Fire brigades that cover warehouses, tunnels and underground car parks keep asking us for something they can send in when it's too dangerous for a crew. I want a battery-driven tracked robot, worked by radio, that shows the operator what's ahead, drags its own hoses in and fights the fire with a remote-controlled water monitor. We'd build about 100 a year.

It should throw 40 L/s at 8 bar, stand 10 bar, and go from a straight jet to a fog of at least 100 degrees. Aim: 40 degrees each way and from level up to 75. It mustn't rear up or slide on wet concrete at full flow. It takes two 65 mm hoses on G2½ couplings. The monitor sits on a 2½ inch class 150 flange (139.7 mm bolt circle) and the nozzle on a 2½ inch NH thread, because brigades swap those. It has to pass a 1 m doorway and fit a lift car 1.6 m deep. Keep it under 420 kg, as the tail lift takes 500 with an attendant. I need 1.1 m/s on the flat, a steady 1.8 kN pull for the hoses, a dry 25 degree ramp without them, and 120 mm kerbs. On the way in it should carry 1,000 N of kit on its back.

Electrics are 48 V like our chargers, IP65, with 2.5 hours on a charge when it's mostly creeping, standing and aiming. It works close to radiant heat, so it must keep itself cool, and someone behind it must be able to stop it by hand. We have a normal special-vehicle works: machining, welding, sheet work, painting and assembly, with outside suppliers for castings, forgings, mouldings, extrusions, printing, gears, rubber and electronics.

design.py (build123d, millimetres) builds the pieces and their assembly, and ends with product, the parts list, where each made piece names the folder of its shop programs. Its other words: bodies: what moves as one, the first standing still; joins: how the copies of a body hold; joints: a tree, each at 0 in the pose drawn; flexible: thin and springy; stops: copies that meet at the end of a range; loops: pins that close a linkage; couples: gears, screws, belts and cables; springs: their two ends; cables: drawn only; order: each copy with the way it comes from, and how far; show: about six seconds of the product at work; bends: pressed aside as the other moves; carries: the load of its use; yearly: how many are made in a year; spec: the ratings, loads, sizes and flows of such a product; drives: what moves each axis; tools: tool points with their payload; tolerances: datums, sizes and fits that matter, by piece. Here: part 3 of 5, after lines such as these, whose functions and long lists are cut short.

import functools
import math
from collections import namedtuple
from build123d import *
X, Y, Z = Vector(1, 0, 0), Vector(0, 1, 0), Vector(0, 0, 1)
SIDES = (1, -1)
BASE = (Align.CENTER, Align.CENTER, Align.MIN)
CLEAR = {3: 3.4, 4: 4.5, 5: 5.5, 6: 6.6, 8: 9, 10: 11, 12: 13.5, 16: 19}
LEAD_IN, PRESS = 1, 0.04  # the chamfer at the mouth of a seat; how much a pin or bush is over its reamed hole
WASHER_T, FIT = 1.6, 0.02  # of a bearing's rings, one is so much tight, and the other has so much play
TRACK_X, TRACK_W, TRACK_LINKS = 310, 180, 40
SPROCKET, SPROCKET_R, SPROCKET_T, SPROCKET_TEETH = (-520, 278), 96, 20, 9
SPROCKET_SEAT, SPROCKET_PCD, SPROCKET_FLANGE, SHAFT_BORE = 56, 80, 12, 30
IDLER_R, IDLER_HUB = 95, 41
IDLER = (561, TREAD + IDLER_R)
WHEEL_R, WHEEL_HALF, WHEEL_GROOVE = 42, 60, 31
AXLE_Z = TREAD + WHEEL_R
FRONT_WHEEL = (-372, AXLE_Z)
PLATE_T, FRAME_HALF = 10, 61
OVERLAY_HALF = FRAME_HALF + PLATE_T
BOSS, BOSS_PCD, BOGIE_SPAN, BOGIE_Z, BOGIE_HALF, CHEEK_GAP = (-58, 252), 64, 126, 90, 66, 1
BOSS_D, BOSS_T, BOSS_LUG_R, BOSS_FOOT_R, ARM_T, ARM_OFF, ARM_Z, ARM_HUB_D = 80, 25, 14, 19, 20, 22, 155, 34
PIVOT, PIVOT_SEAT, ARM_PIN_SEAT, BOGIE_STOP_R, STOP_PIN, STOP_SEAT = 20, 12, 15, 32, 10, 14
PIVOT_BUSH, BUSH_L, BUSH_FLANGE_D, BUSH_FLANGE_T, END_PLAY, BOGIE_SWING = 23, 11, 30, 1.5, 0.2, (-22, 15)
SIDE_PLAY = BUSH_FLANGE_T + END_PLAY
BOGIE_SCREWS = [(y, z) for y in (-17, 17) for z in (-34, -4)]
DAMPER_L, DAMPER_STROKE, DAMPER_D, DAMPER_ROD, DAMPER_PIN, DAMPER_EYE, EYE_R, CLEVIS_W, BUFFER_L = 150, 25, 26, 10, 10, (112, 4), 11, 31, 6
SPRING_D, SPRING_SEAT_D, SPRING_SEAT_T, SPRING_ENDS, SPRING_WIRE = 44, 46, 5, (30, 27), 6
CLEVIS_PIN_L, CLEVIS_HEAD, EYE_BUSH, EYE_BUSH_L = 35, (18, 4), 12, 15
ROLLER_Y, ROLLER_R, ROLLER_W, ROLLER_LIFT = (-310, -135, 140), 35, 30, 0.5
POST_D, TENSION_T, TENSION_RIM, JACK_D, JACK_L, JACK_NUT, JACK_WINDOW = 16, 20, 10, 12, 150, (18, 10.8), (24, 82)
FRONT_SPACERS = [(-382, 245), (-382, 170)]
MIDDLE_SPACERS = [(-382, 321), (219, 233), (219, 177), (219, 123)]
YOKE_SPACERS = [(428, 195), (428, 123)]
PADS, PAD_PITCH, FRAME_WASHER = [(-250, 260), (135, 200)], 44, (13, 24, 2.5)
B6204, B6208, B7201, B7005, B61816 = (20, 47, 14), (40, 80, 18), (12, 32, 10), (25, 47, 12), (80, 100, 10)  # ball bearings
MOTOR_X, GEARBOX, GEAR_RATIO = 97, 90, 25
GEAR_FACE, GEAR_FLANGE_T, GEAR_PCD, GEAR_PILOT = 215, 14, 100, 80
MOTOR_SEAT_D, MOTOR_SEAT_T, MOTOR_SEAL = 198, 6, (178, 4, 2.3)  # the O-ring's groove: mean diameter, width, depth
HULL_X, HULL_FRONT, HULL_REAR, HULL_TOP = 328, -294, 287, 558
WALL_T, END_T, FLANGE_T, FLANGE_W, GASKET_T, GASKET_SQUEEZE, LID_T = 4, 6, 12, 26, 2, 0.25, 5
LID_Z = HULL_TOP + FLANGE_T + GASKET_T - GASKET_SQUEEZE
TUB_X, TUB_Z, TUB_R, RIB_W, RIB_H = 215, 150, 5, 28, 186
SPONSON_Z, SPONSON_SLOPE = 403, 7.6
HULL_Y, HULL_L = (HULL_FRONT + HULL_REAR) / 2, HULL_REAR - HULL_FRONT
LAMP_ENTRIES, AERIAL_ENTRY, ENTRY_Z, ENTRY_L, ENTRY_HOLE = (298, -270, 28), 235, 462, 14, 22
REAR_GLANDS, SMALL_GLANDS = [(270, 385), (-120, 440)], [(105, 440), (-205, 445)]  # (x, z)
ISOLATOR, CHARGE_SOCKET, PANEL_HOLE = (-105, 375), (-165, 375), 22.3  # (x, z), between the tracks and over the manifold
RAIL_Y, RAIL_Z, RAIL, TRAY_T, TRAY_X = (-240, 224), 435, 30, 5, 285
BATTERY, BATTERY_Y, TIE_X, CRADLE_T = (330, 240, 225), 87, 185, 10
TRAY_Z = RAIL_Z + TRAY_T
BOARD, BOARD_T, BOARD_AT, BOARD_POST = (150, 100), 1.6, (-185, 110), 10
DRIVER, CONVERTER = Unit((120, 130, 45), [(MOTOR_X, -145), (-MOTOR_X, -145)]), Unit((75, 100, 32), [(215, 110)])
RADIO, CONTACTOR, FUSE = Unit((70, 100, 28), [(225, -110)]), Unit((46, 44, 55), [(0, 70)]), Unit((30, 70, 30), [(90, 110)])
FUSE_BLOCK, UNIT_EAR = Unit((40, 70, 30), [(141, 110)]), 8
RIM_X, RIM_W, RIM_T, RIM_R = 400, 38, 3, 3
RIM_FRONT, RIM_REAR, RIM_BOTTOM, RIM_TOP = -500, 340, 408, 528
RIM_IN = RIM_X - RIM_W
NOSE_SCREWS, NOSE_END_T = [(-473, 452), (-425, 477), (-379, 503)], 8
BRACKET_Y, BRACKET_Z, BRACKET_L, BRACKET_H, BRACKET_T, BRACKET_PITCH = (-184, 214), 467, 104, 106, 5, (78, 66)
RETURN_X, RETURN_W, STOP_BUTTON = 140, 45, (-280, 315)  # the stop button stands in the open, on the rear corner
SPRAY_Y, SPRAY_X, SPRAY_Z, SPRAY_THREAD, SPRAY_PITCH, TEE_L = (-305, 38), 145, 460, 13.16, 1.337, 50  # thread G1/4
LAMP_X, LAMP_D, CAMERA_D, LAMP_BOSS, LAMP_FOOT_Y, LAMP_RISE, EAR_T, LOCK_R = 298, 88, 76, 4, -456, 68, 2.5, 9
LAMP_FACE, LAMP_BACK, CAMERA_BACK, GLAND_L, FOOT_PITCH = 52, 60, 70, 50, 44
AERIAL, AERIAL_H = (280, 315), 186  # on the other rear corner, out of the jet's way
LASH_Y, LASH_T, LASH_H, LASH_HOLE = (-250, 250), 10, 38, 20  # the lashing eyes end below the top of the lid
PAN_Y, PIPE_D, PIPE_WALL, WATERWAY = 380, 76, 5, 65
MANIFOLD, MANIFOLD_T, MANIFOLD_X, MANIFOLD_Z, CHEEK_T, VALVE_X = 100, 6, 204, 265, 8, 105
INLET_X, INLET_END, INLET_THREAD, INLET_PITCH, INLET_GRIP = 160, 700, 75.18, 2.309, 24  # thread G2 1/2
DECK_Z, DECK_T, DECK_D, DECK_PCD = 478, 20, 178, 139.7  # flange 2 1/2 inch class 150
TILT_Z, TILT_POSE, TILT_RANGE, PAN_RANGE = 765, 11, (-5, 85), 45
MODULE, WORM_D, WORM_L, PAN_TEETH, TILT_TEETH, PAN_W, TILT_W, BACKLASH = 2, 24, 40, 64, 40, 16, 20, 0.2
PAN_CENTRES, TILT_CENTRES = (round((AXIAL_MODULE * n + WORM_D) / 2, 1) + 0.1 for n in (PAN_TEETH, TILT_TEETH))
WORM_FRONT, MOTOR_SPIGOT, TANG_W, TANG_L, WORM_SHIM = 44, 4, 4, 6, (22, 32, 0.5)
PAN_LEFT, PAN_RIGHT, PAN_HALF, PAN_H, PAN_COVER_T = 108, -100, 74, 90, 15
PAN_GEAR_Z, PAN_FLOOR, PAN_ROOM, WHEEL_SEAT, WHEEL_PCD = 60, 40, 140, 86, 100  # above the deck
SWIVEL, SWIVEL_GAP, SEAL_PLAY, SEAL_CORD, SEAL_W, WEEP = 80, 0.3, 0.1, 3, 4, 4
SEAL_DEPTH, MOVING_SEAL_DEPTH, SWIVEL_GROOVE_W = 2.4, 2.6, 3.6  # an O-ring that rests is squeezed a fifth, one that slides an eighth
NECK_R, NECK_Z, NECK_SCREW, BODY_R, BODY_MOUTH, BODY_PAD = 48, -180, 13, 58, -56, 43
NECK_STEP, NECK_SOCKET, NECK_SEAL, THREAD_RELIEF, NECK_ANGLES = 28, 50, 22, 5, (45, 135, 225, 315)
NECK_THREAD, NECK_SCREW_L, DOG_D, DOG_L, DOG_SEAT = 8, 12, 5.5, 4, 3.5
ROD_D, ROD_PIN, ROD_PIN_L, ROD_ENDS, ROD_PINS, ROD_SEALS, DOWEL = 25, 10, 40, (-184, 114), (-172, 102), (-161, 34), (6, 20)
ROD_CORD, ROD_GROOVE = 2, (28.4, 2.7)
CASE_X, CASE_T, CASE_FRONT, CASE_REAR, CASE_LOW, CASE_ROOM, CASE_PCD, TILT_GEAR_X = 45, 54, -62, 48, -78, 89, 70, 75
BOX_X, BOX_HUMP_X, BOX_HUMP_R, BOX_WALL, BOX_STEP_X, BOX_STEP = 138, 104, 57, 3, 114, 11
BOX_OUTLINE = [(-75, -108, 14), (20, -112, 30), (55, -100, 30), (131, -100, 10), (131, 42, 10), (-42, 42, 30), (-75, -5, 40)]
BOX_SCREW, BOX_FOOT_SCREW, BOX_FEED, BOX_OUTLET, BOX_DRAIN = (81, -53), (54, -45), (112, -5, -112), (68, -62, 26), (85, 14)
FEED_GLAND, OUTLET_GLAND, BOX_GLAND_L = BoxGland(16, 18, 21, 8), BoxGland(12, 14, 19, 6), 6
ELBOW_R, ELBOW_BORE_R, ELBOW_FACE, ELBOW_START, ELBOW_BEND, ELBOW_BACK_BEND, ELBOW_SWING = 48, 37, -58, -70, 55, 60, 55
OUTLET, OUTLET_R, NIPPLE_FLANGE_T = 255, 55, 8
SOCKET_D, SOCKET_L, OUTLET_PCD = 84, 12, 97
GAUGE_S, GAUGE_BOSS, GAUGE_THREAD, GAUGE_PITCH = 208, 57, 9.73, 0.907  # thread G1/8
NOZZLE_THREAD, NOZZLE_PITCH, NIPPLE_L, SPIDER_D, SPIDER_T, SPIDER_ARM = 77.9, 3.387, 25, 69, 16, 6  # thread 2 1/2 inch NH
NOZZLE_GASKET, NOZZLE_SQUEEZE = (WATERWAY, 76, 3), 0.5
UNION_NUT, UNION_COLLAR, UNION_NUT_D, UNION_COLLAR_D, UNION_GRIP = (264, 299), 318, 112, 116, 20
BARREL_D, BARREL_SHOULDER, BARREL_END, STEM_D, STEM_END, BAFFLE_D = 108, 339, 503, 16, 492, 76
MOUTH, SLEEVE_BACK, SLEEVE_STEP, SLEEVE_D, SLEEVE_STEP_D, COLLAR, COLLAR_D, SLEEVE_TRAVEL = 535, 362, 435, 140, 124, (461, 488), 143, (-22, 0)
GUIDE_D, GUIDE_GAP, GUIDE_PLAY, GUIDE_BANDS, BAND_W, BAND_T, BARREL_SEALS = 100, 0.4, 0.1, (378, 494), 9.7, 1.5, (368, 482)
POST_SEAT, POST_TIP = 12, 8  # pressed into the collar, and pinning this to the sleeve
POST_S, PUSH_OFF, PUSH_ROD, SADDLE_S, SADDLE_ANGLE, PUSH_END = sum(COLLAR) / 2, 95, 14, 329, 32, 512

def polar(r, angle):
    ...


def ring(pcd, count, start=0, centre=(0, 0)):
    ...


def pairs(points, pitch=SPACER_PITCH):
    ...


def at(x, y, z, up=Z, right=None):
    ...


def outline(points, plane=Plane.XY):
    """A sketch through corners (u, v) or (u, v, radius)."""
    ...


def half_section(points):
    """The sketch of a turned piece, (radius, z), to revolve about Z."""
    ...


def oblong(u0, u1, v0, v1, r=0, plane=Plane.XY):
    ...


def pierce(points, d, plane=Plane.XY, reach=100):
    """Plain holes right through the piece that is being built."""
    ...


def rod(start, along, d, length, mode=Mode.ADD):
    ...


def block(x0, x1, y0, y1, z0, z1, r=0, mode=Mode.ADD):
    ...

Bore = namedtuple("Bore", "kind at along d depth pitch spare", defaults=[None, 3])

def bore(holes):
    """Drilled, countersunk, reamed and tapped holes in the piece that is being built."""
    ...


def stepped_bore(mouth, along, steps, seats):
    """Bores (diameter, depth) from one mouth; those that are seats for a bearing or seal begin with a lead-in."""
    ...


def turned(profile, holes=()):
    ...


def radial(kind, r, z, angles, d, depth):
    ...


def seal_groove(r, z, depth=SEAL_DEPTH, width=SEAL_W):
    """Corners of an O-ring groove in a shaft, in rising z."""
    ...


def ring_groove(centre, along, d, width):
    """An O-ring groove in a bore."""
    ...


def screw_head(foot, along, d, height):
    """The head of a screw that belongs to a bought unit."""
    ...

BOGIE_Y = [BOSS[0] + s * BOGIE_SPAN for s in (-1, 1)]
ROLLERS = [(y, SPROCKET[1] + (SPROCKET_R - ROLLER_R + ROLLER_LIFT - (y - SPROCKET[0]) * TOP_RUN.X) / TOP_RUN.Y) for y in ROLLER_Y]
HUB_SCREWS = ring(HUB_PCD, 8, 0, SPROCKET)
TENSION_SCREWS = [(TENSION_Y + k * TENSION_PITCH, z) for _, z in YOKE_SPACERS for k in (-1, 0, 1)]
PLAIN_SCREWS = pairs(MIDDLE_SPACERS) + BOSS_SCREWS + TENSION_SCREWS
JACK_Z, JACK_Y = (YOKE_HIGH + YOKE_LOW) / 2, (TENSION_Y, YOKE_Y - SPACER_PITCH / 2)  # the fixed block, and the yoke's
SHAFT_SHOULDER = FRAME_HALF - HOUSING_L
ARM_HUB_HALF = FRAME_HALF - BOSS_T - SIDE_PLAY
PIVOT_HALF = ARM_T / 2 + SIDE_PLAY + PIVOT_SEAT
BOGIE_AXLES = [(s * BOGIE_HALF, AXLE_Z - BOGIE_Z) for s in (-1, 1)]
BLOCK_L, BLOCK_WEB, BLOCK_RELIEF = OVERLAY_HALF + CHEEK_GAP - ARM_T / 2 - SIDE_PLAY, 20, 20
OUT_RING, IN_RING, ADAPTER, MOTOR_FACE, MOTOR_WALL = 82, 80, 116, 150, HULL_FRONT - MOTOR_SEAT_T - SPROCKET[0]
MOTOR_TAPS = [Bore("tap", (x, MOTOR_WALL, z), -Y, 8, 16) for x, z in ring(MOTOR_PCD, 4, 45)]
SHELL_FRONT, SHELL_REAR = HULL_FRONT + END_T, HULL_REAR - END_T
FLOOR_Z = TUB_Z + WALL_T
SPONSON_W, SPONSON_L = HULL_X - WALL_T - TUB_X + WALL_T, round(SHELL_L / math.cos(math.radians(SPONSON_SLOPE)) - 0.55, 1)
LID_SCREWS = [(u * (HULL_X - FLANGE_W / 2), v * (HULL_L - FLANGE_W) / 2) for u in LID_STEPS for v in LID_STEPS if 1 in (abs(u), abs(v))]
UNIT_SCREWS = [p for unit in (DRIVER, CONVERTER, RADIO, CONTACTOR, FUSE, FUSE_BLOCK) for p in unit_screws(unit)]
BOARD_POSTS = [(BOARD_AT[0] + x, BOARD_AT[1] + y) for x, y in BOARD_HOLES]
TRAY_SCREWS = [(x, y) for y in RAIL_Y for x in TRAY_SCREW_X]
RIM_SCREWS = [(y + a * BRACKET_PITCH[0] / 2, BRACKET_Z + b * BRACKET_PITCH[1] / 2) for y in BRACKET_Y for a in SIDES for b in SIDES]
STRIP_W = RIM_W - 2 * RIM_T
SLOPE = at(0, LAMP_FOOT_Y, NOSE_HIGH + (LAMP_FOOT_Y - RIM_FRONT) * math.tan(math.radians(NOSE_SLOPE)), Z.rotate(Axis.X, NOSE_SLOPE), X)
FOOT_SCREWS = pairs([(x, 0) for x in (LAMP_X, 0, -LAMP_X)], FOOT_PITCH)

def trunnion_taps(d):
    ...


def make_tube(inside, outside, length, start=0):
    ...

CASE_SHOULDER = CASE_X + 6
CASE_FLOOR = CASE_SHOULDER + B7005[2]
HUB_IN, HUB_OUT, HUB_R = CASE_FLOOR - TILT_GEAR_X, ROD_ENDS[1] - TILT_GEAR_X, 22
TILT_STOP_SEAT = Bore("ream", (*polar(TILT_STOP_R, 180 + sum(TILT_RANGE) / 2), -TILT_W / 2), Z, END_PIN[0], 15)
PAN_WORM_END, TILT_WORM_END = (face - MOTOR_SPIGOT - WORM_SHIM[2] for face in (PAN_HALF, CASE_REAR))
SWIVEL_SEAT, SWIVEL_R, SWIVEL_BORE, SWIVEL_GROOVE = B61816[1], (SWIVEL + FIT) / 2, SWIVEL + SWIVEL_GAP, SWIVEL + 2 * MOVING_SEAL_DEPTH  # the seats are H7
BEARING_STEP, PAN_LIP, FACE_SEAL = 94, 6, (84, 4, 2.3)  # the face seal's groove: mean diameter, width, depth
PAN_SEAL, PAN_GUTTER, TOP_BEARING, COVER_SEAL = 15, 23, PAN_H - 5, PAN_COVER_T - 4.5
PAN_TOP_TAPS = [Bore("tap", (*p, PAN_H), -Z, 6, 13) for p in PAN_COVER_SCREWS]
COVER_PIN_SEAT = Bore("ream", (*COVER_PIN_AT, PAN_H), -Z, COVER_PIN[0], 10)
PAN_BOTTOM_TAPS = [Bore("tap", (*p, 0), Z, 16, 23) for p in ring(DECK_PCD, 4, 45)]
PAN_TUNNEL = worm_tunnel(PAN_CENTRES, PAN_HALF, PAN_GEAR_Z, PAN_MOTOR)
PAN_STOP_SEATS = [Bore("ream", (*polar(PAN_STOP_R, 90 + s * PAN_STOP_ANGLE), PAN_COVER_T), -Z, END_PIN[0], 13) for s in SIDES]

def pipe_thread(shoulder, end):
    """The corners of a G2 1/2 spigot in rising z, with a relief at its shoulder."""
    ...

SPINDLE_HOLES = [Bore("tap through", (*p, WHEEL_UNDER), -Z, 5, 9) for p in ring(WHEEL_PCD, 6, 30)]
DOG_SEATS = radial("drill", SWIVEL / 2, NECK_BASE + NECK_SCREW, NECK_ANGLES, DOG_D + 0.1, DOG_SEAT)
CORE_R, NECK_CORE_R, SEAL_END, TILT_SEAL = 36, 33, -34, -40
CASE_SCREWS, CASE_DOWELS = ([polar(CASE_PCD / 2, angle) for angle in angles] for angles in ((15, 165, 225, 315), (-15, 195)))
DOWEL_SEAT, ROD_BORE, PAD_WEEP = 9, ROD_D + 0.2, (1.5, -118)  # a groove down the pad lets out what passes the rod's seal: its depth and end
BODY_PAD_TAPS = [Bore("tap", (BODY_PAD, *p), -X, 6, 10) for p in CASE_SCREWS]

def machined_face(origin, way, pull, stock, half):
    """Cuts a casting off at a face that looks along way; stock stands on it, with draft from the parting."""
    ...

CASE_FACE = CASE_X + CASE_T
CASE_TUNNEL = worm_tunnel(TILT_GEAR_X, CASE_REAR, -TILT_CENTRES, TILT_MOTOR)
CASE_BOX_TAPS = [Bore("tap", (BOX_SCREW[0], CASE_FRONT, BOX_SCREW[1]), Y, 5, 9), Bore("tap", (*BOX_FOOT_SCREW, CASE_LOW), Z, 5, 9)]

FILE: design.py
CAP_START, CAP_R, CAP_RIM, CAP_DOME, CAP_WALL = CASE_FACE - 10, CASE_ROOM / 2 + PRESS, (CASE_REAR - 0.5, CASE_FACE + 1.5), (HUB_R + 2, ROD_ENDS[1] + 2), 3
CAP_SEAL = CAP_START + 4.5
CAP_PROFILE = [(CAP_R - 5, CAP_START), (CAP_R - 0.5, CAP_START), (CAP_R, CAP_START + 1), *seal_groove(CAP_R, CAP_SEAL), (CAP_R, CASE_FACE), (CAP_RIM[0], CASE_FACE),
               CAP_RIM, (CAP_DOME[0] + CAP_WALL, CAP_RIM[1]), (CAP_DOME[0] + CAP_WALL, CAP_DOME[1] + CAP_WALL - 1),
               (CAP_DOME[0] + CAP_WALL - 1, CAP_DOME[1] + CAP_WALL), (0, CAP_DOME[1] + CAP_WALL), (0, CAP_DOME[1]), CAP_DOME,
               (CAP_DOME[0], CAP_RIM[1] - CAP_WALL), (CAP_R - 5, CAP_RIM[1] - CAP_WALL)]


def make_tilt_cap():
    return turned(CAP_PROFILE)  # seals the gear room, so that the side box is only a drained shroud


def box_faces(inset, x, step=0):
    """The outlines of the side box and of its hump, drawn in by inset; the box's front is set back by step."""
    plane, ((y0, z0, r), (y1, z1, _)) = Plane.YZ.offset(x), BOX_OUTLINE[:2]
    wire = outline([(y0 + step, z0 + step * (z1 - z0) / (y1 - y0), r), *BOX_OUTLINE[1:-2], *((y + step, *rest) for y, *rest in BOX_OUTLINE[-2:])]).outer_wire()
    return plane * Face(wire.offset_2d(-inset) if inset else wire), plane * Face(Wire.make_circle(BOX_HUMP_R - inset))


def box_solid(inset):
    main, hump = box_faces(inset, CASE_X)
    with BuildPart() as shell:
        extrude(box_faces(inset, CASE_X, BOX_STEP)[0], BOX_X - CASE_X - inset, dir=X)
        fillet(shell.faces().sort_by(Axis.X)[-1].edges(), 9 - inset)
    with BuildPart() as brow:
        extrude(main, BOX_STEP_X - CASE_X - inset, dir=X)
        fillet(brow.faces().sort_by(Axis.X)[-1].edges(), 7 - inset)
    with BuildPart() as crown:
        extrude(hump, BOX_HUMP_X - CASE_X - inset, dir=X)
        fillet(crown.faces().sort_by(Axis.X)[-1].edges(), 4.5 - inset)
    return [shell.part, brow.part, crown.part]


BOX_FRONT, BOX_LOW = BOX_OUTLINE[0][0], -106
BOX_GLANDS = [(at(*BOX_FEED, -Z, X), FEED_GLAND), (at(*BOX_OUTLET, -Y, X), OUTLET_GLAND)]


def make_side_box():
    front, foot = (BOX_SCREW[0], BOX_FRONT, BOX_SCREW[1]), (*BOX_FOOT_SCREW, BOX_LOW - 5)
    with BuildPart() as box:
        add(box_solid(0))
        for seat, gland in BOX_GLANDS:
            rod(seat.position, -Plane(seat).z_dir, gland.flats + 9, 25)
        add(box_solid(BOX_WALL), mode=Mode.SUBTRACT)
        for seat, gland in BOX_GLANDS:  # a flat wall for each gland and its locknut
            rod(seat.position, -Plane(seat).z_dir, gland.flats + 9, BOX_WALL)
            stepped_bore(seat.position, -Plane(seat).z_dir, [(gland.thread + 0.5, BOX_WALL), (gland.flats + 5, 25)], [])
        rod(front, Y, 14, CASE_FRONT - BOX_FRONT - 0.2)
        rod(foot, Z, 14, CASE_LOW - foot[2] - 0.2)
        rod(front, Y, CLEAR[5], 20, Mode.SUBTRACT)
        rod(foot, Z, CLEAR[5], 40, Mode.SUBTRACT)
        rod((*BOX_DRAIN, BOX_LOW - 10), Z, 4, 15, Mode.SUBTRACT)
    return box.part


def make_box_back():
    with BuildPart() as back:
        extrude([Plane.YZ.to_local_coords(face) for face in box_faces(0, 0)], CASE_X - BODY_PAD, dir=Z)
        pierce([(0, 0)], 35)
        pierce(CASE_SCREWS + CASE_DOWELS, CLEAR[6])
    return back.part


ROD_R = ROD_D / 2 - FIT
ROD_PROFILE = [(0, ROD_ENDS[0]), (ROD_R - 1, ROD_ENDS[0]), (ROD_R, ROD_ENDS[0] + 2), (ROD_R, ROD_ENDS[1] - 1), (ROD_R - 1, ROD_ENDS[1]), (0, ROD_ENDS[1])]
ROD_HOLES = [Bore("ream", (ROD_R, 0, z), -X, ROD_PIN, ROD_D + 1) for z in ROD_PINS]


def make_thrust_rod():
    return turned(ROD_PROFILE, ROD_HOLES)


SPIGOT_SEAL, SPIGOT_R, SOCKET_SEAL_R = ELBOW_FACE - SOCKET_L / 2, SOCKET_D / 2 + PRESS, (SOCKET_D - SEAL_PLAY) / 2 - SEAL_DEPTH
SPIGOT_PROFILE = [(WATERWAY / 2, ELBOW_FACE - SOCKET_L), (SOCKET_D / 2 - 0.5, ELBOW_FACE - SOCKET_L), (SPIGOT_R, ELBOW_FACE - SOCKET_L + 1),
                  *seal_groove(SPIGOT_R, SPIGOT_SEAL, SPIGOT_R - SOCKET_SEAL_R), (SPIGOT_R, BODY_MOUTH),
                  (SWIVEL_R, BODY_MOUTH), (SWIVEL_R, BODY_MOUTH + B61816[2]), (SWIVEL / 2, BODY_MOUTH + B61816[2] + 1),
                  (SWIVEL / 2, SEAL_END - 2.5), (SWIVEL / 2 - 1, SEAL_END - 1), (WATERWAY / 2, SEAL_END - 1)]


def make_tilt_spigot():
    return turned(SPIGOT_PROFILE)


# ---------------------------------------------------------------- monitor: outlet elbow; it lies in the XY plane and fires along -Y

ROD_BOSS_R, ROD_BOSS_END, OUTLET_STEPS = 22, ROD_ENDS[0] - 2, [(SOCKET_D, SOCKET_L + 0.5)]
ROD_MOUTH = (ROD_SEALS[0] + 7, 0, 0)  # spot-faced square in the wall of the bend, so that the rod finds its hole
ELBOW_MOUTH_HOLES = [Bore("flat", (ROD_MOUTH[0] + 36, 0, 0), -X, ROD_D + 5, 36), Bore("ream", ROD_MOUTH, -X, ROD_D, 34)]
OUTLET_SCREWS = ring(OUTLET_PCD, 8, 22.5)
OUTLET_TAPS = [Bore("tap", (x, -OUTLET, z), Y, 5, 14) for x, z in OUTLET_SCREWS]
ELBOW_HOLES = [Bore("ream", (ROD_PINS[0], 0, ROD_BOSS_R), -Z, ROD_PIN, 2 * ROD_BOSS_R + 1),
               Bore("tap through", (0, -GAUGE_S, GAUGE_BOSS), -Z, GAUGE_THREAD, 26, GAUGE_PITCH)]


def elbow_run(r, beyond):
    """A pipe of radius r along the waterway, from the tilt swivel round to the outlet."""
    heading = Vector(*polar(1, ELBOW_SWING - 90))
    first = Vector(ELBOW_START, -ELBOW_BEND)
    a = first + Vector(*polar(ELBOW_BEND, 180 + ELBOW_SWING))
    b = a + heading * ((-a.X - ELBOW_BACK_BEND * (1 - math.cos(math.radians(ELBOW_SWING)))) / heading.X)
    second = b + Vector(*polar(ELBOW_BACK_BEND, 180 + ELBOW_SWING))
    disc = lambda centre, way: Face(Wire.make_circle(r, Plane(centre, x_dir=Z, z_dir=way)))
    with BuildPart() as pipe:
        extrude(disc((ELBOW_START, 0, 0), X), ELBOW_FACE - ELBOW_START + beyond)
        revolve(disc((ELBOW_START, 0, 0), -X), Axis(first, Z), 90 + ELBOW_SWING)
        extrude(disc(a, heading), (b - a).length)
        revolve(disc(b, heading), Axis(second, -Z), ELBOW_SWING)
        extrude(disc((0, second.Y, 0), -Y), OUTLET + second.Y + beyond)
    return pipe.part


@functools.cache
def elbow_skin(stock=0):
    with BuildPart() as skin:
        add(elbow_run(ELBOW_R, -5))
        revolve(outline([(ELBOW_FACE + 6, 0), (ELBOW_FACE + 6, BODY_R), (ELBOW_FACE - 14, BODY_R, 6), (ELBOW_FACE - 30, 30), (ELBOW_FACE - 30, 0)]), Axis.X)
        revolve(outline([(0, -OUTLET - 6), (OUTLET_R, -OUTLET - 6), (OUTLET_R, 38 - OUTLET, 40), (38, 66 - OUTLET), (0, 66 - OUTLET)]), Axis.Y)
        revolve(outline([(-120, 0), (-120, ROD_BOSS_R), (ROD_BOSS_END + 1, ROD_BOSS_R, 4), (ROD_BOSS_END, 0)]), Axis.X)
        fillet(skin.edges(Select.NEW), 4)
        with Locations((0, -GAUGE_S, 30)):
            Cone(16, 14, GAUGE_BOSS - 30, align=BASE)
        for origin, way in (((ELBOW_FACE, 0, 0), X), ((0, -OUTLET, 0), -Y)):
            machined_face(origin, way, Z, stock, BODY_R + 2)
    return skin.part


def make_outlet_elbow():
    with BuildPart() as elbow:
        add(elbow_skin())
        add(elbow_run(ELBOW_BORE_R, 1), mode=Mode.SUBTRACT)
        stepped_bore((ELBOW_FACE, 0, 0), -X, [(SOCKET_D, SOCKET_L)], [SOCKET_D])
        stepped_bore((0, -OUTLET, 0), Y, OUTLET_STEPS, [SOCKET_D])
        bore(ELBOW_MOUTH_HOLES + ELBOW_HOLES + OUTLET_TAPS)
        stepped_bore(ROD_MOUTH, -X, [(ROD_D, 2 * LEAD_IN)], [ROD_D])
        ring_groove((ROD_SEALS[0], 0, 0), X, *ROD_GROOVE)
    return elbow.part


def make_gauge():
    return turned([(0, -8), (GAUGE_THREAD / 2, -8), (GAUGE_THREAD / 2, 0), (8, 0), (8, 10), (20, 10, 2), (20, 25), (21, 25), (21, 33, 1),
                   (19, 33), (19, 31), (0, 31)])


# ---------------------------------------------------------------- monitor: nozzle, along Z from the tilt axis

NIPPLE_FACE, NIPPLE_SEAL, NIPPLE_LAND = OUTLET + NIPPLE_FLANGE_T, OUTLET - SOCKET_L / 2, (SOCKET_D - SEAL_PLAY) / 2
NIPPLE_END = NIPPLE_FACE + NIPPLE_L
NIPPLE_PROFILE = [(WATERWAY / 2, OUTLET - SOCKET_L), (NIPPLE_LAND - 1, OUTLET - SOCKET_L), (NIPPLE_LAND, OUTLET - SOCKET_L + 2),
                  *seal_groove(NIPPLE_LAND, NIPPLE_SEAL), (NIPPLE_LAND, OUTLET), (UNION_NUT_D / 2, OUTLET), (UNION_NUT_D / 2, NIPPLE_FACE),
                  (NOZZLE_THREAD / 2 - 2.4, NIPPLE_FACE), (NOZZLE_THREAD / 2 - 2.4, NIPPLE_FACE + 6), (NOZZLE_THREAD / 2, NIPPLE_FACE + 6),
                  (NOZZLE_THREAD / 2, NIPPLE_END - 2), (NOZZLE_THREAD / 2 - 2, NIPPLE_END), (WATERWAY / 2, NIPPLE_END)]
NIPPLE_HOLES = [Bore("sunk", (*p, NIPPLE_FACE), -Z, CLEAR[5], NIPPLE_FLANGE_T + 1) for p in OUTLET_SCREWS]


def make_outlet_nipple():
    return turned(NIPPLE_PROFILE, NIPPLE_HOLES)


# The nozzle is turned until its actuator hangs underneath; then the union's nut draws it on the gasket, and a screw locks the nut
UNION_SEAT, UNION_RACE_R, SPIDER_START = NIPPLE_END + NOZZLE_GASKET[2] - NOZZLE_SQUEEZE, 45, UNION_COLLAR + UNION_GRIP


def make_union_nut():
    (start, end), r = UNION_NUT, UNION_NUT_D / 2
    with BuildPart() as nut:
        revolve(half_section([(NOZZLE_THREAD / 2 + 1, start), (r - 1, start), (r, start + 1), (r, end - 1), (r - 1, end), (UNION_RACE_R, end),
                              (UNION_RACE_R, UNION_SEAT), (NOZZLE_THREAD / 2, UNION_SEAT), (NOZZLE_THREAD / 2, start + 1)]))
        screw_head((*polar(r, 20), end - 6), Vector(*polar(1, 20)), 8, 2)
    return nut.part


def make_union_tail():
    r, start = UNION_COLLAR_D / 2, UNION_NUT[1]
    return turned([(WATERWAY / 2, UNION_SEAT), (UNION_RACE_R - 0.05, UNION_SEAT), (UNION_RACE_R - 0.05, start), (r - 2, start), (r, start + 2),
                   (r, UNION_COLLAR - 3), (r - 3, UNION_COLLAR), *pipe_thread(UNION_COLLAR, SPIDER_START), (WATERWAY / 2, SPIDER_START)])


BARREL_START, BARREL_R, SPIDER_END = UNION_COLLAR + 0.5, BARREL_D / 2, SPIDER_START + SPIDER_T
LAND_R, BAND_ROOT, SEAL_ROOT = GUIDE_D / 2 - GUIDE_GAP, GUIDE_D / 2 - GUIDE_PLAY - BAND_T, GUIDE_D / 2 - MOVING_SEAL_DEPTH
BARREL_GROOVES = sorted([(s, LAND_R - BAND_ROOT, BAND_W) for s in GUIDE_BANDS] + [(s, LAND_R - SEAL_ROOT, SEAL_W) for s in BARREL_SEALS])
BARREL_THREAD_END = SPIDER_START + THREAD_RELIEF + 1
BARREL_PROFILE = [(INLET_THREAD / 2 + 1, BARREL_START), (BARREL_R - 1, BARREL_START), (BARREL_R, BARREL_START + 1), (BARREL_R, BARREL_SHOULDER),
                  (LAND_R, BARREL_SHOULDER), *(p for groove in BARREL_GROOVES for p in seal_groove(LAND_R, *groove)), (LAND_R, BARREL_END - 1.5),
                  (LAND_R - 0.6, BARREL_END), (LAND_R - 1.4, BARREL_END), (WATERWAY / 2 + 2, BARREL_END - 8), (WATERWAY / 2 + 2, 400), (WATERWAY / 2, 390),
                  (WATERWAY / 2, SPIDER_END), (SPIDER_D / 2 + 0.2, SPIDER_END), (SPIDER_D / 2 + 0.2, BARREL_THREAD_END),
                  (INLET_THREAD / 2, BARREL_THREAD_END), (INLET_THREAD / 2, BARREL_START + 1)]
SADDLE_ANGLES = (-90 - SADDLE_ANGLE, -90 + SADDLE_ANGLE)
BARREL_TAPS = radial("tap", BARREL_R, SADDLE_S, SADDLE_ANGLES, 5, 10)


def make_nozzle_barrel():
    return turned(BARREL_PROFILE, BARREL_TAPS)


def make_guide_band():
    return make_tube(2 * BAND_ROOT, 2 * (BAND_ROOT + BAND_T), BAND_W, -BAND_W / 2)


SPIDER_PROFILE = [(CLEAR[8] / 2, 0), (SPIDER_D / 2 - 0.5, 0), (SPIDER_D / 2, 0.5), (SPIDER_D / 2, SPIDER_T - 0.5), (SPIDER_D / 2 - 0.5, SPIDER_T),
                  (CLEAR[8] / 2, SPIDER_T)]
SPIDER_HUB, SPIDER_RIM, SPIDER_ARMS, WINDOW_R = STEM_D / 2 + 2, SPIDER_D / 2 - 4, 3, 4.5


def spider_window(inset=0):
    """The opening between two arms, about the X axis, drawn in by inset."""
    half, near, far = 180 / SPIDER_ARMS, SPIDER_HUB + inset, SPIDER_RIM - inset
    end = lambda r, s: polar(r, s * (half - math.degrees(math.asin((SPIDER_ARM / 2 + inset) / r))))
    window = Face(Wire([Edge.make_three_point_arc(end(far, -1), (far, 0), end(far, 1)), Edge.make_line(end(far, 1), end(near, 1)),
                        Edge.make_three_point_arc(end(near, 1), (near, 0), end(near, -1)), Edge.make_line(end(near, -1), end(far, -1))]))
    return window.fillet_2d(WINDOW_R - inset, window.vertices()) if inset < WINDOW_R else window


def make_spider():
    with BuildPart() as spider:  # carries the baffle's pull of 3.6 kN at 10 bar
        revolve(half_section(SPIDER_PROFILE))
        with BuildSketch():
            with PolarLocations(0, SPIDER_ARMS):
                add(spider_window())
        extrude(amount=SPIDER_T, mode=Mode.SUBTRACT)
    return spider.part


STEM_PROFILE = [(0, SPIDER_END), (STEM_D / 2 - 0.5, SPIDER_END), (STEM_D / 2, SPIDER_END + 0.5), (STEM_D / 2, STEM_END - 0.5), (STEM_D / 2 - 0.5, STEM_END),
                (0, STEM_END)]
STEM_TAPS = [Bore("tap", (0, 0, SPIDER_END), Z, 8, 16), Bore("tap", (0, 0, STEM_END), -Z, 8, 16)]


def make_stem():
    return turned(STEM_PROFILE, STEM_TAPS)


BAFFLE_EDGE, BAFFLE_SEAT, BAFFLE_TIP = STEM_END + 13, STEM_END + 33, STEM_END + 42  # the stem's length sets the gap
BAFFLE_PROFILE = [(4.5, STEM_END), (12, STEM_END), (BAFFLE_D / 2, BAFFLE_EDGE), (BAFFLE_D / 2, BAFFLE_EDGE + 6), (BAFFLE_D / 2 - 4, BAFFLE_EDGE + 6),
                  (BAFFLE_D / 2 - 5, BAFFLE_EDGE + 9), (12, BAFFLE_EDGE + 12),
                  (12, BAFFLE_TIP - 2), (10, BAFFLE_TIP), (7, BAFFLE_TIP), (7, BAFFLE_SEAT), (4.5, BAFFLE_SEAT)]


def make_baffle():
    return turned(BAFFLE_PROFILE)


# The water leaves the baffle at 60 degrees. With the sleeve out, its bore turns it into a jet; with the sleeve back, it passes the flare as a fog of 120 degrees.
SLEEVE_PROFILE = [(GUIDE_D / 2 + 1, SLEEVE_BACK), (BARREL_R - 1, SLEEVE_BACK), (BARREL_R, SLEEVE_BACK + 1), (BARREL_R, SLEEVE_STEP),
                  (SLEEVE_STEP_D / 2 - 3, SLEEVE_STEP), (SLEEVE_STEP_D / 2 - 0.1, SLEEVE_STEP + 4),
                  (SLEEVE_STEP_D / 2 - 0.1, COLLAR[1]), (SLEEVE_D / 2, COLLAR[1]), (SLEEVE_D / 2, MOUTH - 2), (SLEEVE_D / 2 - 2, MOUTH),
                  (SLEEVE_D / 2 - 4, MOUTH), (GUIDE_D / 2, MOUTH - 9), (GUIDE_D / 2, SLEEVE_BACK + 2.5)]
SLEEVE_HOLES = radial("drill", SLEEVE_STEP_D / 2, POST_S, (-90,), POST_TIP + 0.2, 4) + radial("drill", SLEEVE_D / 2, MOUTH - 26, (-10, 170), 8, 4)


def make_pattern_sleeve():
    return turned(SLEEVE_PROFILE, SLEEVE_HOLES)


COLLAR_PROFILE = [(SLEEVE_STEP_D / 2, COLLAR[0]), (COLLAR_D / 2 - 1, COLLAR[0]), (COLLAR_D / 2, COLLAR[0] + 1), (COLLAR_D / 2, COLLAR[1] - 1),
                  (COLLAR_D / 2 - 1, COLLAR[1]), (SLEEVE_STEP_D / 2 + 1, COLLAR[1]), (SLEEVE_STEP_D / 2, COLLAR[1] - 1)]
COLLAR_HOLES = radial("ream", COLLAR_D / 2, POST_S, (-90,), POST_SEAT, 11)

def make_drive_collar():
    return turned(COLLAR_PROFILE, COLLAR_HOLES)


POST_EYE, POST_GRIP, POST_R = PUSH_OFF - COLLAR_D / 2, 9, (POST_SEAT + PRESS) / 2
POST_END = POST_EYE + 15
POST_PROFILE = [(0, -POST_GRIP - 4), (POST_TIP / 2 - 0.5, -POST_GRIP - 4), (POST_TIP / 2, -POST_GRIP - 3.5), (POST_TIP / 2, -POST_GRIP),
                (POST_R - 0.5, -POST_GRIP), (POST_R, 0.5 - POST_GRIP), (POST_R, 0), (11, 0), (11, POST_END - 1), (10, POST_END), (0, POST_END)]
POST_HOLES = [Bore("drill", (11, 0, POST_EYE), -X, PUSH_ROD + 0.1, 23), Bore("tap through", (0, 0, POST_END), -Z, 6, 9)]


def make_drive_post():
    return turned(POST_PROFILE, POST_HOLES)


PUSH_TUBE_END, PUSH_MOTOR = 438, (-99, 360, 90)  # the motor's y, z and reach along X
PUSH_GLAND = (PUSH_MOTOR[2] - 8, PUSH_MOTOR[0], PUSH_MOTOR[1] - 34)


def make_pattern_actuator():
    y, z, reach = PUSH_MOTOR
    with BuildPart() as body:
        with Locations((0, -PUSH_OFF, 0)):
            add(turned([(0, 338), (24, 338, 6), (24, 384), (20, 388), (20, 406, 3), (13, 408), (13, PUSH_TUBE_END), (0, PUSH_TUBE_END)]))
        with Locations(at(0, y, z, X)):
            add(turned([(0, -38), (13, -38, 3), (13, -22), (22, -22, 3), (22, 10), (26, 10), (26, 17), (22, 17), (22, reach - 12), (24, reach - 12),
                        (24, reach, 4), (0, reach)]))
        rod(PUSH_GLAND, Z, 10, 14)
        extrude(outline(ring(14, 6, centre=PUSH_GLAND[:2]), Plane.XY.offset(PUSH_GLAND[2] + 5)), 8)
        for dy, dz in ring(34, 4, 45):
            screw_head((reach, y + dy, z + dz), X, 5.5, 1.5)
        with BuildSketch(Plane.XY.offset(SADDLE_S - 9)):
            Circle(BARREL_R + 6)
            add(outline([(0, 0), polar(120, -132), polar(120, -48)]), mode=Mode.INTERSECT)
            add(oblong(-12, 12, -PUSH_OFF, -40))
            Circle(BARREL_R, mode=Mode.SUBTRACT)
        extrude(amount=18)
        block(-12, 12, -PUSH_OFF - 12, -PUSH_OFF + 16, SADDLE_S - 9, SADDLE_S + 17, 4)
        bore(radial("flat", BARREL_R + 6, SADDLE_S, SADDLE_ANGLES, CLEAR[5], 7))
        rod((0, -PUSH_OFF, PUSH_TUBE_END), -Z, PUSH_ROD + 0.1, 75, Mode.SUBTRACT)
    return body.part


PUSH_ROD_TAP = Bore("tap", (0, -PUSH_ROD / 2, PUSH_END - 9), Y, 5, 9)


def make_pattern_rod():
    start = PUSH_TUBE_END - 75 - SLEEVE_TRAVEL[0]
    with BuildPart() as plunger:
        add(turned([(0, start), (PUSH_ROD / 2, start), (PUSH_ROD / 2, PUSH_END, 2), (0, PUSH_END)]))
        rod(PUSH_ROD_TAP.at, Y, PUSH_ROD_TAP.d, PUSH_ROD_TAP.depth, Mode.SUBTRACT)
    return plunger.part


# ---------------------------------------------------------------- where the copies stand; those of the side frames are listed left, then right

def flat(s, start, t, point=(0, 0)):
    """A plate drawn in side view, between start and start + t from the middle of the robot."""
    return at(start if s > 0 else -start - t, *point, X, Y)


def across(s, off, point, way=1, right=None):
    """Local Z points outward (way 1) or inward, at off from the middle of a track."""
    return at(s * (TRACK_X + off), *point, X * (s * way), right or Y * (s * way))


def sided(places):
    return [place for s in SIDES for place in places(s)]


def on(base, points, z, up=Z):
    return [base * at(*p, z, up, X) for p in points]


def entering(base, holes, back=0):
    """Screws in holes, with their heads back from the mouths."""
    return [base * at(*(Vector(*h.at) - h.along * back), -h.along) for h in holes]


HOME = Location()
ARMS, BOGIES, DAMPER_TOPS = pairs([(BOSS[0], ARM_Z)], -2 * ARM_OFF), [(y, BOGIE_Z) for y in BOGIE_Y], pairs([BOSS], -2 * ARM_OFF)
DAMPER_FEET = [(y + way * DAMPER_EYE[0], z + DAMPER_EYE[1]) for (y, z), way in zip(ARMS, (-1, 1))]
DAMPERS = sided(lambda s: [at(s * TRACK_X, *top, Vector(0, *foot) - Vector(0, *top), X) for top, foot in zip(DAMPER_TOPS, DAMPER_FEET)])
WHEELS = [FRONT_WHEEL] + [(y + dy, AXLE_Z) for y in BOGIE_Y for dy, _ in BOGIE_AXLES]
DRIVES = {s: at(s * MOTOR_X, *SPROCKET, Z * s, X * s) for s in SIDES}
LAMPS = [Pos((SLOPE * Pos(x, 0, LAMP_RISE)).position) for x in (LAMP_X, -LAMP_X, 0)]
BARRELS = list(zip(LAMPS, (LAMP_D, LAMP_D, CAMERA_D), (LAMP_BACK, LAMP_BACK, CAMERA_BACK)))
DECK, HEAD = Pos(0, PAN_Y, DECK_Z), Pos(0, PAN_Y, TILT_Z)
TILT = HEAD * Rot(-TILT_POSE, 0, 0)
NOZZLE, ROD = TILT * at(0, 0, 0, -Y, X), TILT * at(0, 0, 0, X, -Z)
PAN_AXLE, TILT_AXLE = DECK * at(PAN_CENTRES, 0, PAN_GEAR_Z, Y, -X), HEAD * at(TILT_GEAR_X, 0, -TILT_CENTRES, Y, Z)
TILT_PHASE = Rot(0, 0, TILT_POSE * TILT_TEETH % 360)
POST = NOZZLE * at(0, -COLLAR_D / 2, POST_S, -Y, Z)
SPRAYS = sided(lambda s: [at(s * RIM_X, y, SPRAY_Z, X * s, Y) for y in SPRAY_Y]) + [at(s * SPRAY_X, RIM_FRONT, SPRAY_Z, -Y, X) for s in SIDES]
LONG_SCREWS, OUTER_FACE = pairs(FRONT_SPACERS + YOKE_SPACERS), OVERLAY_HALF + PLATE_T
VALVE_Z, BATTERY_TOP, BOARD_Z = MANIFOLD_Z + MANIFOLD / 2 + ENTRY_L, FLOOR_Z + BATTERY[2], TRAY_Z + BOARD_POST
TIE_L, PIN_L = 245, 50


def rear(points, y=HULL_REAR, way=1):
    return [at(x, y, z, Y * way, X) for x, z in points]


def bearings(points, hub, size):
    return sided(lambda s: [across(s, way * (hub - size[2]), p, way) for p in points for way in SIDES])


PLACES = {
    "Tub": [HOME], "Front wall": [at(0, SHELL_FRONT, 0, -Y, X)], "Rear wall": [at(0, HULL_REAR, 0, -Y, X)],
    "Tub rib": sided(lambda s: [at(s * (TUB_X - WALL_T), y - s * END_T / 2, FLOOR_Z, Y * s, X * -s) for y, _ in PADS]),
    "Sponson floor": [Pos(s * (HULL_X - WALL_T - SPONSON_W / 2), SHELL_FRONT, SPONSON_Z) * Rot(-SPONSON_SLOPE, 0, 0) for s in SIDES],
    "Hull side": [flat(s, HULL_X - WALL_T, WALL_T) for s in SIDES],
    "Hull flange": [Pos(0, HULL_Y, HULL_TOP)], "Lid gasket": [Pos(0, HULL_Y, HULL_TOP + FLANGE_T)], "Lid": [Pos(0, HULL_Y, LID_Z)],
    "Lid screw": on(Pos(0, HULL_Y, LID_Z), LID_SCREWS, LID_T),
    "Frame pad": sided(lambda s: [at(s * TUB_X, *p, X * s, Y) for p in PADS]),
    "Entry boss": [at(x, HULL_FRONT, ENTRY_Z, -Y) for x in LAMP_ENTRIES], "Aerial boss": [at(AERIAL_ENTRY, HULL_FRONT, ENTRY_Z, -Y)],
    "Valve boss": [Pos(VALVE_X, PAN_Y, VALVE_Z - ENTRY_L), at(0, PAN_Y, MANIFOLD_Z - MANIFOLD / 2, -Z)],
    "Tray rail": [at(0, y + RAIL / 2 + 2, RAIL_Z, -Z, X) for y in RAIL_Y], "Battery cradle": [Pos(0, BATTERY_Y, FLOOR_Z)],
    "Rim bracket": sided(lambda s: [at(s * HULL_X, y, BRACKET_Z, X * s, Y * s) for y in BRACKET_Y]),
    "Weld nut": sided(lambda s: [at(s * (RIM_IN - BRACKET_T), *p, X * -s, Y) for p in RIM_SCREWS]),
    "Manifold": [Pos(0, PAN_Y, MANIFOLD_Z)], "Manifold cheek": [flat(s, MANIFOLD_X, CHEEK_T, (PAN_Y, MANIFOLD_Z)) for s in SIDES],
    "Riser": [Pos(0, PAN_Y, MANIFOLD_Z + MANIFOLD / 2)], "Deck flange": [DECK * Pos(0, 0, -DECK_T)],
    "Inlet pipe": [at(s * INLET_X, PAN_Y + MANIFOLD / 2, MANIFOLD_Z, Y) for s in SIDES],
    "Hose coupling": [at(s * INLET_X, INLET_END, MANIFOLD_Z, Y) for s in SIDES],
    "Cooling valve": [Pos(VALVE_X, PAN_Y, VALVE_Z)], "Drain valve": [at(0, PAN_Y, MANIFOLD_Z - MANIFOLD / 2 - ENTRY_L, -Z)],

    **{name: list(DRIVES.values()) for name in ("Gearbox case", "Gearbox nose", "Gearbox adapter", "Gearbox shaft", "Motor case", "Motor stator", "Motor rotor",
                                                "Motor brake", "Motor encoder")},
    "Gearbox ring": sided(lambda s: [DRIVES[s] * at(OUT_RING, 0, 0, X, Y), DRIVES[s] * at(0, IN_RING, 0, Y, Z)]),
    "Gearbox flange": [at(s * GEAR_FACE, *SPROCKET, X * s, Y) for s in SIDES],
    "Gearbox screw": sided(lambda s: [at(s * (GEAR_FACE + 7), *p, X * s) for p in ring(GEAR_PCD, 4, 45, SPROCKET)]),
    "Motor screw": sided(lambda s: entering(DRIVES[s], MOTOR_TAPS, END_T + MOTOR_SEAT_T)), "Motor seat": [at(0, HULL_FRONT, 0, -Y, X)],
    "Motor seal": [DRIVES[s] * at(0, MOTOR_WALL + MOTOR_SEAL[2] - SEAL_CORD / 2, 0, Y, X) for s in SIDES],
    "Flange screw": sided(lambda s: [at(s * GEAR_FACE, *p, X * -s) for p in HUB_SCREWS]),

    "Track": [at(s * TRACK_X, 0, 0, X, Y) for s in SIDES],
    "Side plate": [flat(s, TRACK_X + FRAME_HALF, PLATE_T) for s in SIDES], "Inner plate": [flat(s, TRACK_X - OVERLAY_HALF, PLATE_T) for s in SIDES],
    "Left front plate": [flat(1, TRACK_X + OVERLAY_HALF, PLATE_T)], "Right front plate": [flat(-1, TRACK_X + OVERLAY_HALF, PLATE_T)],
    "Inner front plate": [flat(s, TRACK_X - OUTER_FACE, PLATE_T) for s in SIDES],
    "Left idler plate": [flat(1, TRACK_X + OVERLAY_HALF, PLATE_T), flat(-1, TRACK_X - OUTER_FACE, PLATE_T)],
    "Right idler plate": [flat(1, TRACK_X - OUTER_FACE, PLATE_T), flat(-1, TRACK_X + OVERLAY_HALF, PLATE_T)],
    "Frame post": sided(lambda s: [across(s, 0, p) for p in pairs(FRONT_SPACERS + MIDDLE_SPACERS + YOKE_SPACERS) + TENSION_SCREWS if p[0] not in JACK_Y]),
    "Tension block": sided(lambda s: [at(s * TRACK_X, y + TENSION_T / 2, JACK_Z, -Y, X) for y in JACK_Y]),
    "Jack screw": [at(s * TRACK_X, JACK_Y[1] + TENSION_T / 2, JACK_Z, Y, X) for s in SIDES],
    "Jack nut": sided(lambda s: [at(s * TRACK_X, JACK_Y[k] + way * TENSION_T / 2, JACK_Z, Y * way, X) for k, way in ((1, -1), (0, 1), (0, -1))]),
    "Overlay screw": sided(lambda s: [across(s, OUTER_FACE + WASHER_T, p) for p in HUB_SCREWS + LONG_SCREWS]),
    "Plate screw": sided(lambda s: [across(s, OVERLAY_HALF + WASHER_T, p) for p in PLAIN_SCREWS]),
    "Washer": sided(lambda s: [across(s, OUTER_FACE, p) for p in HUB_SCREWS + LONG_SCREWS] + [across(s, OVERLAY_HALF, p) for p in PLAIN_SCREWS]),
    "Inner overlay screw": sided(lambda s: [across(s, -OUTER_FACE, p, -1) for p in LONG_SCREWS]),
    "Inner plate screw": sided(lambda s: [across(s, -OVERLAY_HALF, p, -1) for p in PLAIN_SCREWS]),
    **{name: sided(lambda s: [across(s, off - FRAME_HALF, p) for p in pairs(PADS, PAD_PITCH)])
       for name, off in (("Frame washer", 0), ("Frame screw", FRAME_WASHER[2]))},
    "Sprocket": [flat(s, TRACK_X - SPROCKET_T / 2, SPROCKET_T, SPROCKET) for s in SIDES], "Sprocket shaft": [across(s, 0, SPROCKET, 1, Y) for s in SIDES],
    "Sprocket screw": sided(lambda s: [across(s, SPROCKET_T / 2, p) for p in ring(SPROCKET_PCD, 6, 0, SPROCKET)]),
    "Bearing housing": sided(lambda s: [across(s, way * FRAME_HALF, SPROCKET, -way) for way in SIDES]),
    **dict.fromkeys(("Sprocket bearing inner", "Sprocket bearing outer"), bearings([SPROCKET], SHAFT_SHOULDER + B6208[2], B6208)),
    "Road wheel": sided(lambda s: [across(s, 0, p) for p in WHEELS]), "Wheel axle": sided(lambda s: [across(s, 0, p) for p in WHEELS]),
    **dict.fromkeys(("Wheel bearing inner", "Wheel bearing outer"), bearings(WHEELS, WHEEL_HALF, B6204)),
    **dict.fromkeys(("Idler", "Idler axle"), [across(s, 0, IDLER) for s in SIDES]),
    **dict.fromkeys(("Idler bearing inner", "Idler bearing outer"), bearings([IDLER], IDLER_HUB, B6204)),
    "Wheel circlip": bearings(WHEELS, WHEEL_HALF + B6204[2], B6204), "Idler circlip": bearings([IDLER], IDLER_HUB + B6204[2], B6204),
    **{name: sided(lambda s: [across(s, off, p, way) for p in ROLLERS])
       for name, off, way in (("Top roller", ROLLER_W / 2 - FRAME_HALF, 1), ("Roller screw", -FRAME_HALF, 1), ("Roller nut", -OVERLAY_HALF, -1))},
    "Swing arm": sided(lambda s: [at(s * TRACK_X - way * ARM_T / 2, *p, X * way, Y * way) for p, way in zip(ARMS, (-1, 1))]),
    **dict.fromkeys(("Arm hub", "Arm pin"), sided(lambda s: [across(s, 0, p) for p in ARMS])), "Pivot pin": sided(lambda s: [across(s, 0, p) for p in BOGIES]),
    "Pivot bush": sided(lambda s: [across(s, way * half, p, way) for pair in zip(ARMS, BOGIES) for p, half in zip(pair, (ARM_HUB_HALF, ARM_T / 2))
                                   for way in SIDES]),
    "Pivot boss": sided(lambda s: [across(s, way * FRAME_HALF, BOSS, -way) for way in SIDES]),
    "Stop pin": sided(lambda s: [across(s, -PIN_L / 2, (y, z + BOGIE_STOP_R)) for y, z in BOGIES]),
    "Damper pin": sided(lambda s: [across(s, -PIN_L / 2, p) for p in DAMPER_TOPS]),
    **{name: sided(lambda s: [across(s, off, p, way) for p in DAMPER_FEET])
       for name, off, way in (("Clevis pin", CLEVIS_W / 2, 1), ("Clevis circlip", -CLEVIS_W / 2 - END_PLAY, -1), ("Eye bush", -EYE_BUSH_L / 2, 1))},
    **{f"{place} {part}": [damper * Pos(0, 0, z) for damper in DAMPERS[b::2]] for b, place in enumerate(("Front", "Rear"))
       for part, z in (("damper", 0), ("damper rod", 0), ("buffer", 0), ("spring", SPRING_ENDS[0]))},
    "Bogie block": sided(lambda s: [across(s, way * (ARM_T / 2 + SIDE_PLAY), p, way) for p in BOGIES for way in SIDES]),
    "Bogie screw": sided(lambda s: [across(s, way * (PIVOT_HALF + BLOCK_WEB), p, way) for p in BOGIES for way in SIDES]),
    "Bogie cheek": sided(lambda s: [across(s, way * (OVERLAY_HALF + CHEEK_GAP), p, way) for p in BOGIES for way in SIDES]),
    "Cheek screw": sided(lambda s: [across(s, way * (OUTER_FACE + CHEEK_GAP), (y + dy, z + dz), way) for y, z in BOGIES for way in SIDES
                                    for dy, dz in BOGIE_SCREWS]),

    "Battery": [Pos(0, BATTERY_Y, FLOOR_Z)], "Battery clamp": [Pos(0, BATTERY_Y, BATTERY_TOP)],
    "Tie rod": [Pos(s * TIE_X, BATTERY_Y, FLOOR_Z + TIE_L + 1) for s in SIDES], "Tie nut": [Pos(s * TIE_X, BATTERY_Y, BATTERY_TOP + END_T) for s in SIDES],
    "Tray": [Pos(0, 0, RAIL_Z)], "Tray screw": on(HOME, TRAY_SCREWS, TRAY_Z), "Unit screw": on(HOME, UNIT_SCREWS, TRAY_Z + 3),
    **{name: on(HOME, unit.places, TRAY_Z) for name, unit in (("Motor driver", DRIVER), ("Converter", CONVERTER), ("Radio", RADIO), ("Contactor", CONTACTOR),
                                                              ("Fuse", FUSE), ("Fuse block", FUSE_BLOCK))},
    "Standoff": on(HOME, BOARD_POSTS, TRAY_Z), "Controller board": [Pos(*BOARD_AT, BOARD_Z)], "Board screw": on(HOME, BOARD_POSTS, BOARD_Z + BOARD_T),
    "Gland": rear(REAR_GLANDS), "Small gland": rear(SMALL_GLANDS), "Gland nut": rear(REAR_GLANDS + SMALL_GLANDS, SHELL_REAR, -1),
    "Elbow gland": [at(x, HULL_FRONT - ENTRY_L, ENTRY_Z, -Y, Z) for x in LAMP_ENTRIES], "Aerial gland": [at(AERIAL_ENTRY, HULL_FRONT - ENTRY_L, ENTRY_Z, -Y, -Z)],
    "Isolator": rear([ISOLATOR]), "Charge socket": rear([CHARGE_SOCKET]), "Panel nut": rear([ISOLATOR, CHARGE_SOCKET], SHELL_REAR, -1),
    "Stop button": [Pos(*STOP_BUTTON, RIM_TOP)], "Button nut": [at(*STOP_BUTTON, RIM_TOP - RIM_T, -Z, X)],

    "Rim face": [flat(s, RIM_X - RIM_T, RIM_T) for s in SIDES], "Rim back": [flat(s, RIM_IN, RIM_T) for s in SIDES],
    **dict.fromkeys(("Rim top", "Rim bottom"), [flat(s, RIM_IN + RIM_T, STRIP_W) for s in SIDES]),
    "Lashing eye": sided(lambda s: [at(s * (RIM_X - RIM_W / 2), y + LASH_T / 2, RIM_TOP, -Y, X) for y in LASH_Y]),
    "Rim return": [flat(1, RETURN_X, RIM_IN - RETURN_X)], "Button return": [flat(-1, RETURN_X, RIM_IN - RETURN_X)],
    "Nose": [HOME], "Nose end": [flat(s, RIM_IN - NOSE_END_T, NOSE_END_T) for s in SIDES],
    **{name: sided(lambda s: [at(s * (RIM_IN + RIM_T), *p, X * s) for p in points])
       for name, points in (("Rim screw", RIM_SCREWS), ("Nose screw", NOSE_SCREWS))},
    "Spray nozzle": SPRAYS, "Spray tee": [p * at(0, 0, -RIM_T, -Z, X) for p in SPRAYS],
    "Lamp bracket": [SLOPE * Pos(s * LAMP_X, 0, 0) for s in SIDES], "Camera bracket": [SLOPE], "Foot screw": on(SLOPE, FOOT_SCREWS, EAR_T),
    "Foot nut": on(SLOPE, FOOT_SCREWS, -RIM_T, -Z),
    **dict.fromkeys(("Lamp housing", "Lamp window", "Lamp module"), LAMPS[:2]),
    **dict.fromkeys(("Camera housing", "Camera window", "Camera module"), LAMPS[2:]),
    "Lamp reflector": [lamp * at(x, 13 - LAMP_FACE, z, Y) for lamp in LAMPS[:2] for x, z in ring(34, 3, 90)],
    "Lamp gland": [lamp * at(0, back, 0, Y) for lamp, _, back in BARRELS[:2]], "Camera gland": [LAMPS[2] * at(0, CAMERA_BACK, 0, Y)],
    "Pivot screw": [p for lamp, d, _ in BARRELS for p in entering(lamp, trunnion_taps(d)[::2], EAR_T)],
    "Lock screw": [p for lamp, d, _ in BARRELS for p in entering(lamp, trunnion_taps(d)[1::2], EAR_T)],
    **dict.fromkeys(("Aerial base", "Aerial whip"), [Pos(*AERIAL, RIM_TOP)]), "Aerial nut": [at(*AERIAL, RIM_TOP - RIM_T, -Z)],

    **dict.fromkeys(("Pan housing", "Pan spindle"), [DECK]), "Pan cover": [DECK * Pos(0, 0, PAN_H)], "Pan wheel": [DECK * Pos(0, 0, PAN_GEAR_Z)],
    "Deck screw": entering(DECK, PAN_BOTTOM_TAPS, DECK_T),
    "Cover screw": entering(DECK, PAN_TOP_TAPS, PAN_COVER_T), "Cover pin": entering(DECK, [COVER_PIN_SEAT], -COVER_PIN_SEAT.depth),
    "Pan stop": entering(DECK * Pos(0, 0, PAN_H), PAN_STOP_SEATS, -PAN_STOP_SEATS[0].depth), "Wheel screw": entering(DECK, SPINDLE_HOLES, PAN_W),
    "Deck seal": [DECK * Pos(0, 0, FACE_SEAL[2] - SEAL_CORD / 2)],
    "Swivel seal": [DECK * Pos(0, 0, PAN_SEAL), DECK * Pos(0, 0, PAN_H + COVER_SEAL), ROD * Pos(0, 0, TILT_SEAL)],
    **dict.fromkeys(("Swivel bearing inner", "Swivel bearing outer"), [DECK * Pos(0, 0, PAN_FLOOR - B61816[2]), ROD * Pos(0, 0, BODY_MOUTH)]),
    **dict.fromkeys(("Pan bearing inner", "Pan bearing outer"), [DECK * Pos(0, 0, TOP_BEARING)]),
    "Worm shim": [PAN_AXLE * Pos(0, 0, PAN_WORM_END), TILT_AXLE * Pos(0, 0, TILT_WORM_END)],
    "Pan worm": [PAN_AXLE], "Tilt worm": [TILT_AXLE * TILT_PHASE],
    **dict.fromkeys(("Worm bearing inner", "Worm bearing outer"), [axle * Pos(0, 0, z) for axle, end in ((PAN_AXLE, PAN_WORM_END), (TILT_AXLE, TILT_WORM_END))
                                                                   for z in (-WORM_FRONT, end - B7201[2])]),
    **dict.fromkeys(("Pan motor", "Pan encoder", "Pan motor shaft"), [PAN_AXLE * Pos(0, 0, PAN_HALF)]), "Pan motor screw": entering(DECK, PAN_TUNNEL[2:], 5),
    **dict.fromkeys(("Tilt motor", "Tilt encoder"), [TILT_AXLE * Pos(0, 0, CASE_REAR)]), "Tilt motor shaft": [TILT_AXLE * Pos(0, 0, CASE_REAR) * TILT_PHASE],
    "Tilt motor screw": entering(HEAD, CASE_TUNNEL[2:], 5),
    **dict.fromkeys(("Pan body", "Tilt case", "Side box"), [HEAD]), "Box back": [HEAD * at(BODY_PAD, 0, 0, X, Y)],
    "Neck screw": entering(DECK, DOG_SEATS, NECK_SCREW_L - DOG_SEAT), "Neck seal": [HEAD * Pos(0, 0, NECK_Z + NECK_SEAL)],
    "Pan shim": [DECK * Pos(0, 0, TOP_BEARING + B61816[2])], "Tilt shim": [ROD * Pos(0, 0, BODY_MOUTH + B61816[2])],
    "Case screw": entering(HEAD, BODY_PAD_TAPS, CASE_FLOOR - 7 - BODY_PAD),
    "Case dowel": [HEAD * at(BODY_PAD - DOWEL_SEAT, *p, X) for p in CASE_DOWELS], "Tilt cap": [HEAD * at(0, 0, 0, X)], "Cap seal": [HEAD * at(CAP_SEAL, 0, 0, X)],
    **{f"{name} {part}": [HEAD * seat * place] for name, (seat, _) in zip(("Feed", "Outlet"), BOX_GLANDS)
       for part, place in (("gland", HOME), ("locknut", at(0, 0, -BOX_WALL, -Z, X)))},
    "Tilt stop": entering(ROD * Pos(0, 0, TILT_GEAR_X), [TILT_STOP_SEAT], -TILT_STOP_SEAT.depth),
    "Box screw": entering(HEAD, CASE_BOX_TAPS[:1], CASE_FRONT - BOX_FRONT), "Box foot screw": entering(HEAD, CASE_BOX_TAPS[1:], CASE_LOW - BOX_LOW + 5),
    **dict.fromkeys(("Thrust rod", "Tilt spigot"), [ROD]), "Tilt wheel": [ROD * Pos(0, 0, TILT_GEAR_X)], "Rod seal": [ROD * Pos(0, 0, z) for z in ROD_SEALS],
    "Rod pin": [ROD * at(-ROD_PIN_L / 2, 0, z, X) for z in ROD_PINS], **dict.fromkeys(("Rod bearing inner", "Rod bearing outer"),
                                                                                      [ROD * Pos(0, 0, CASE_SHOULDER)]),
    "Outlet elbow": [TILT], "Gauge": [TILT * Pos(0, -GAUGE_S, GAUGE_BOSS)], "Outlet screw": entering(NOZZLE, NIPPLE_HOLES),
    **dict.fromkeys(("Outlet nipple", "Union nut", "Union tail", "Nozzle barrel", "Stem", "Baffle", "Pattern sleeve", "Drive collar", "Pattern actuator"), [NOZZLE]),
    "Socket seal": [ROD * Pos(0, 0, SPIGOT_SEAL), NOZZLE * Pos(0, 0, NIPPLE_SEAL)], "Sleeve seal": [NOZZLE * Pos(0, 0, s) for s in BARREL_SEALS],
    "Guide band": [NOZZLE * Pos(0, 0, s) for s in GUIDE_BANDS], "Spider": [NOZZLE * Pos(0, 0, SPIDER_START)],
    "Nozzle gasket": [NOZZLE * Pos(0, 0, NIPPLE_END - NOZZLE_SQUEEZE)],
    "Spider screw": entering(NOZZLE, STEM_TAPS[:1], SPIDER_T), "Baffle screw": [NOZZLE * Pos(0, 0, BAFFLE_SEAT)],
    "Drive post": [POST], "Post screw": [POST * Pos(0, 0, POST_END)], "Pattern rod": [NOZZLE * Pos(0, -PUSH_OFF, 0)],
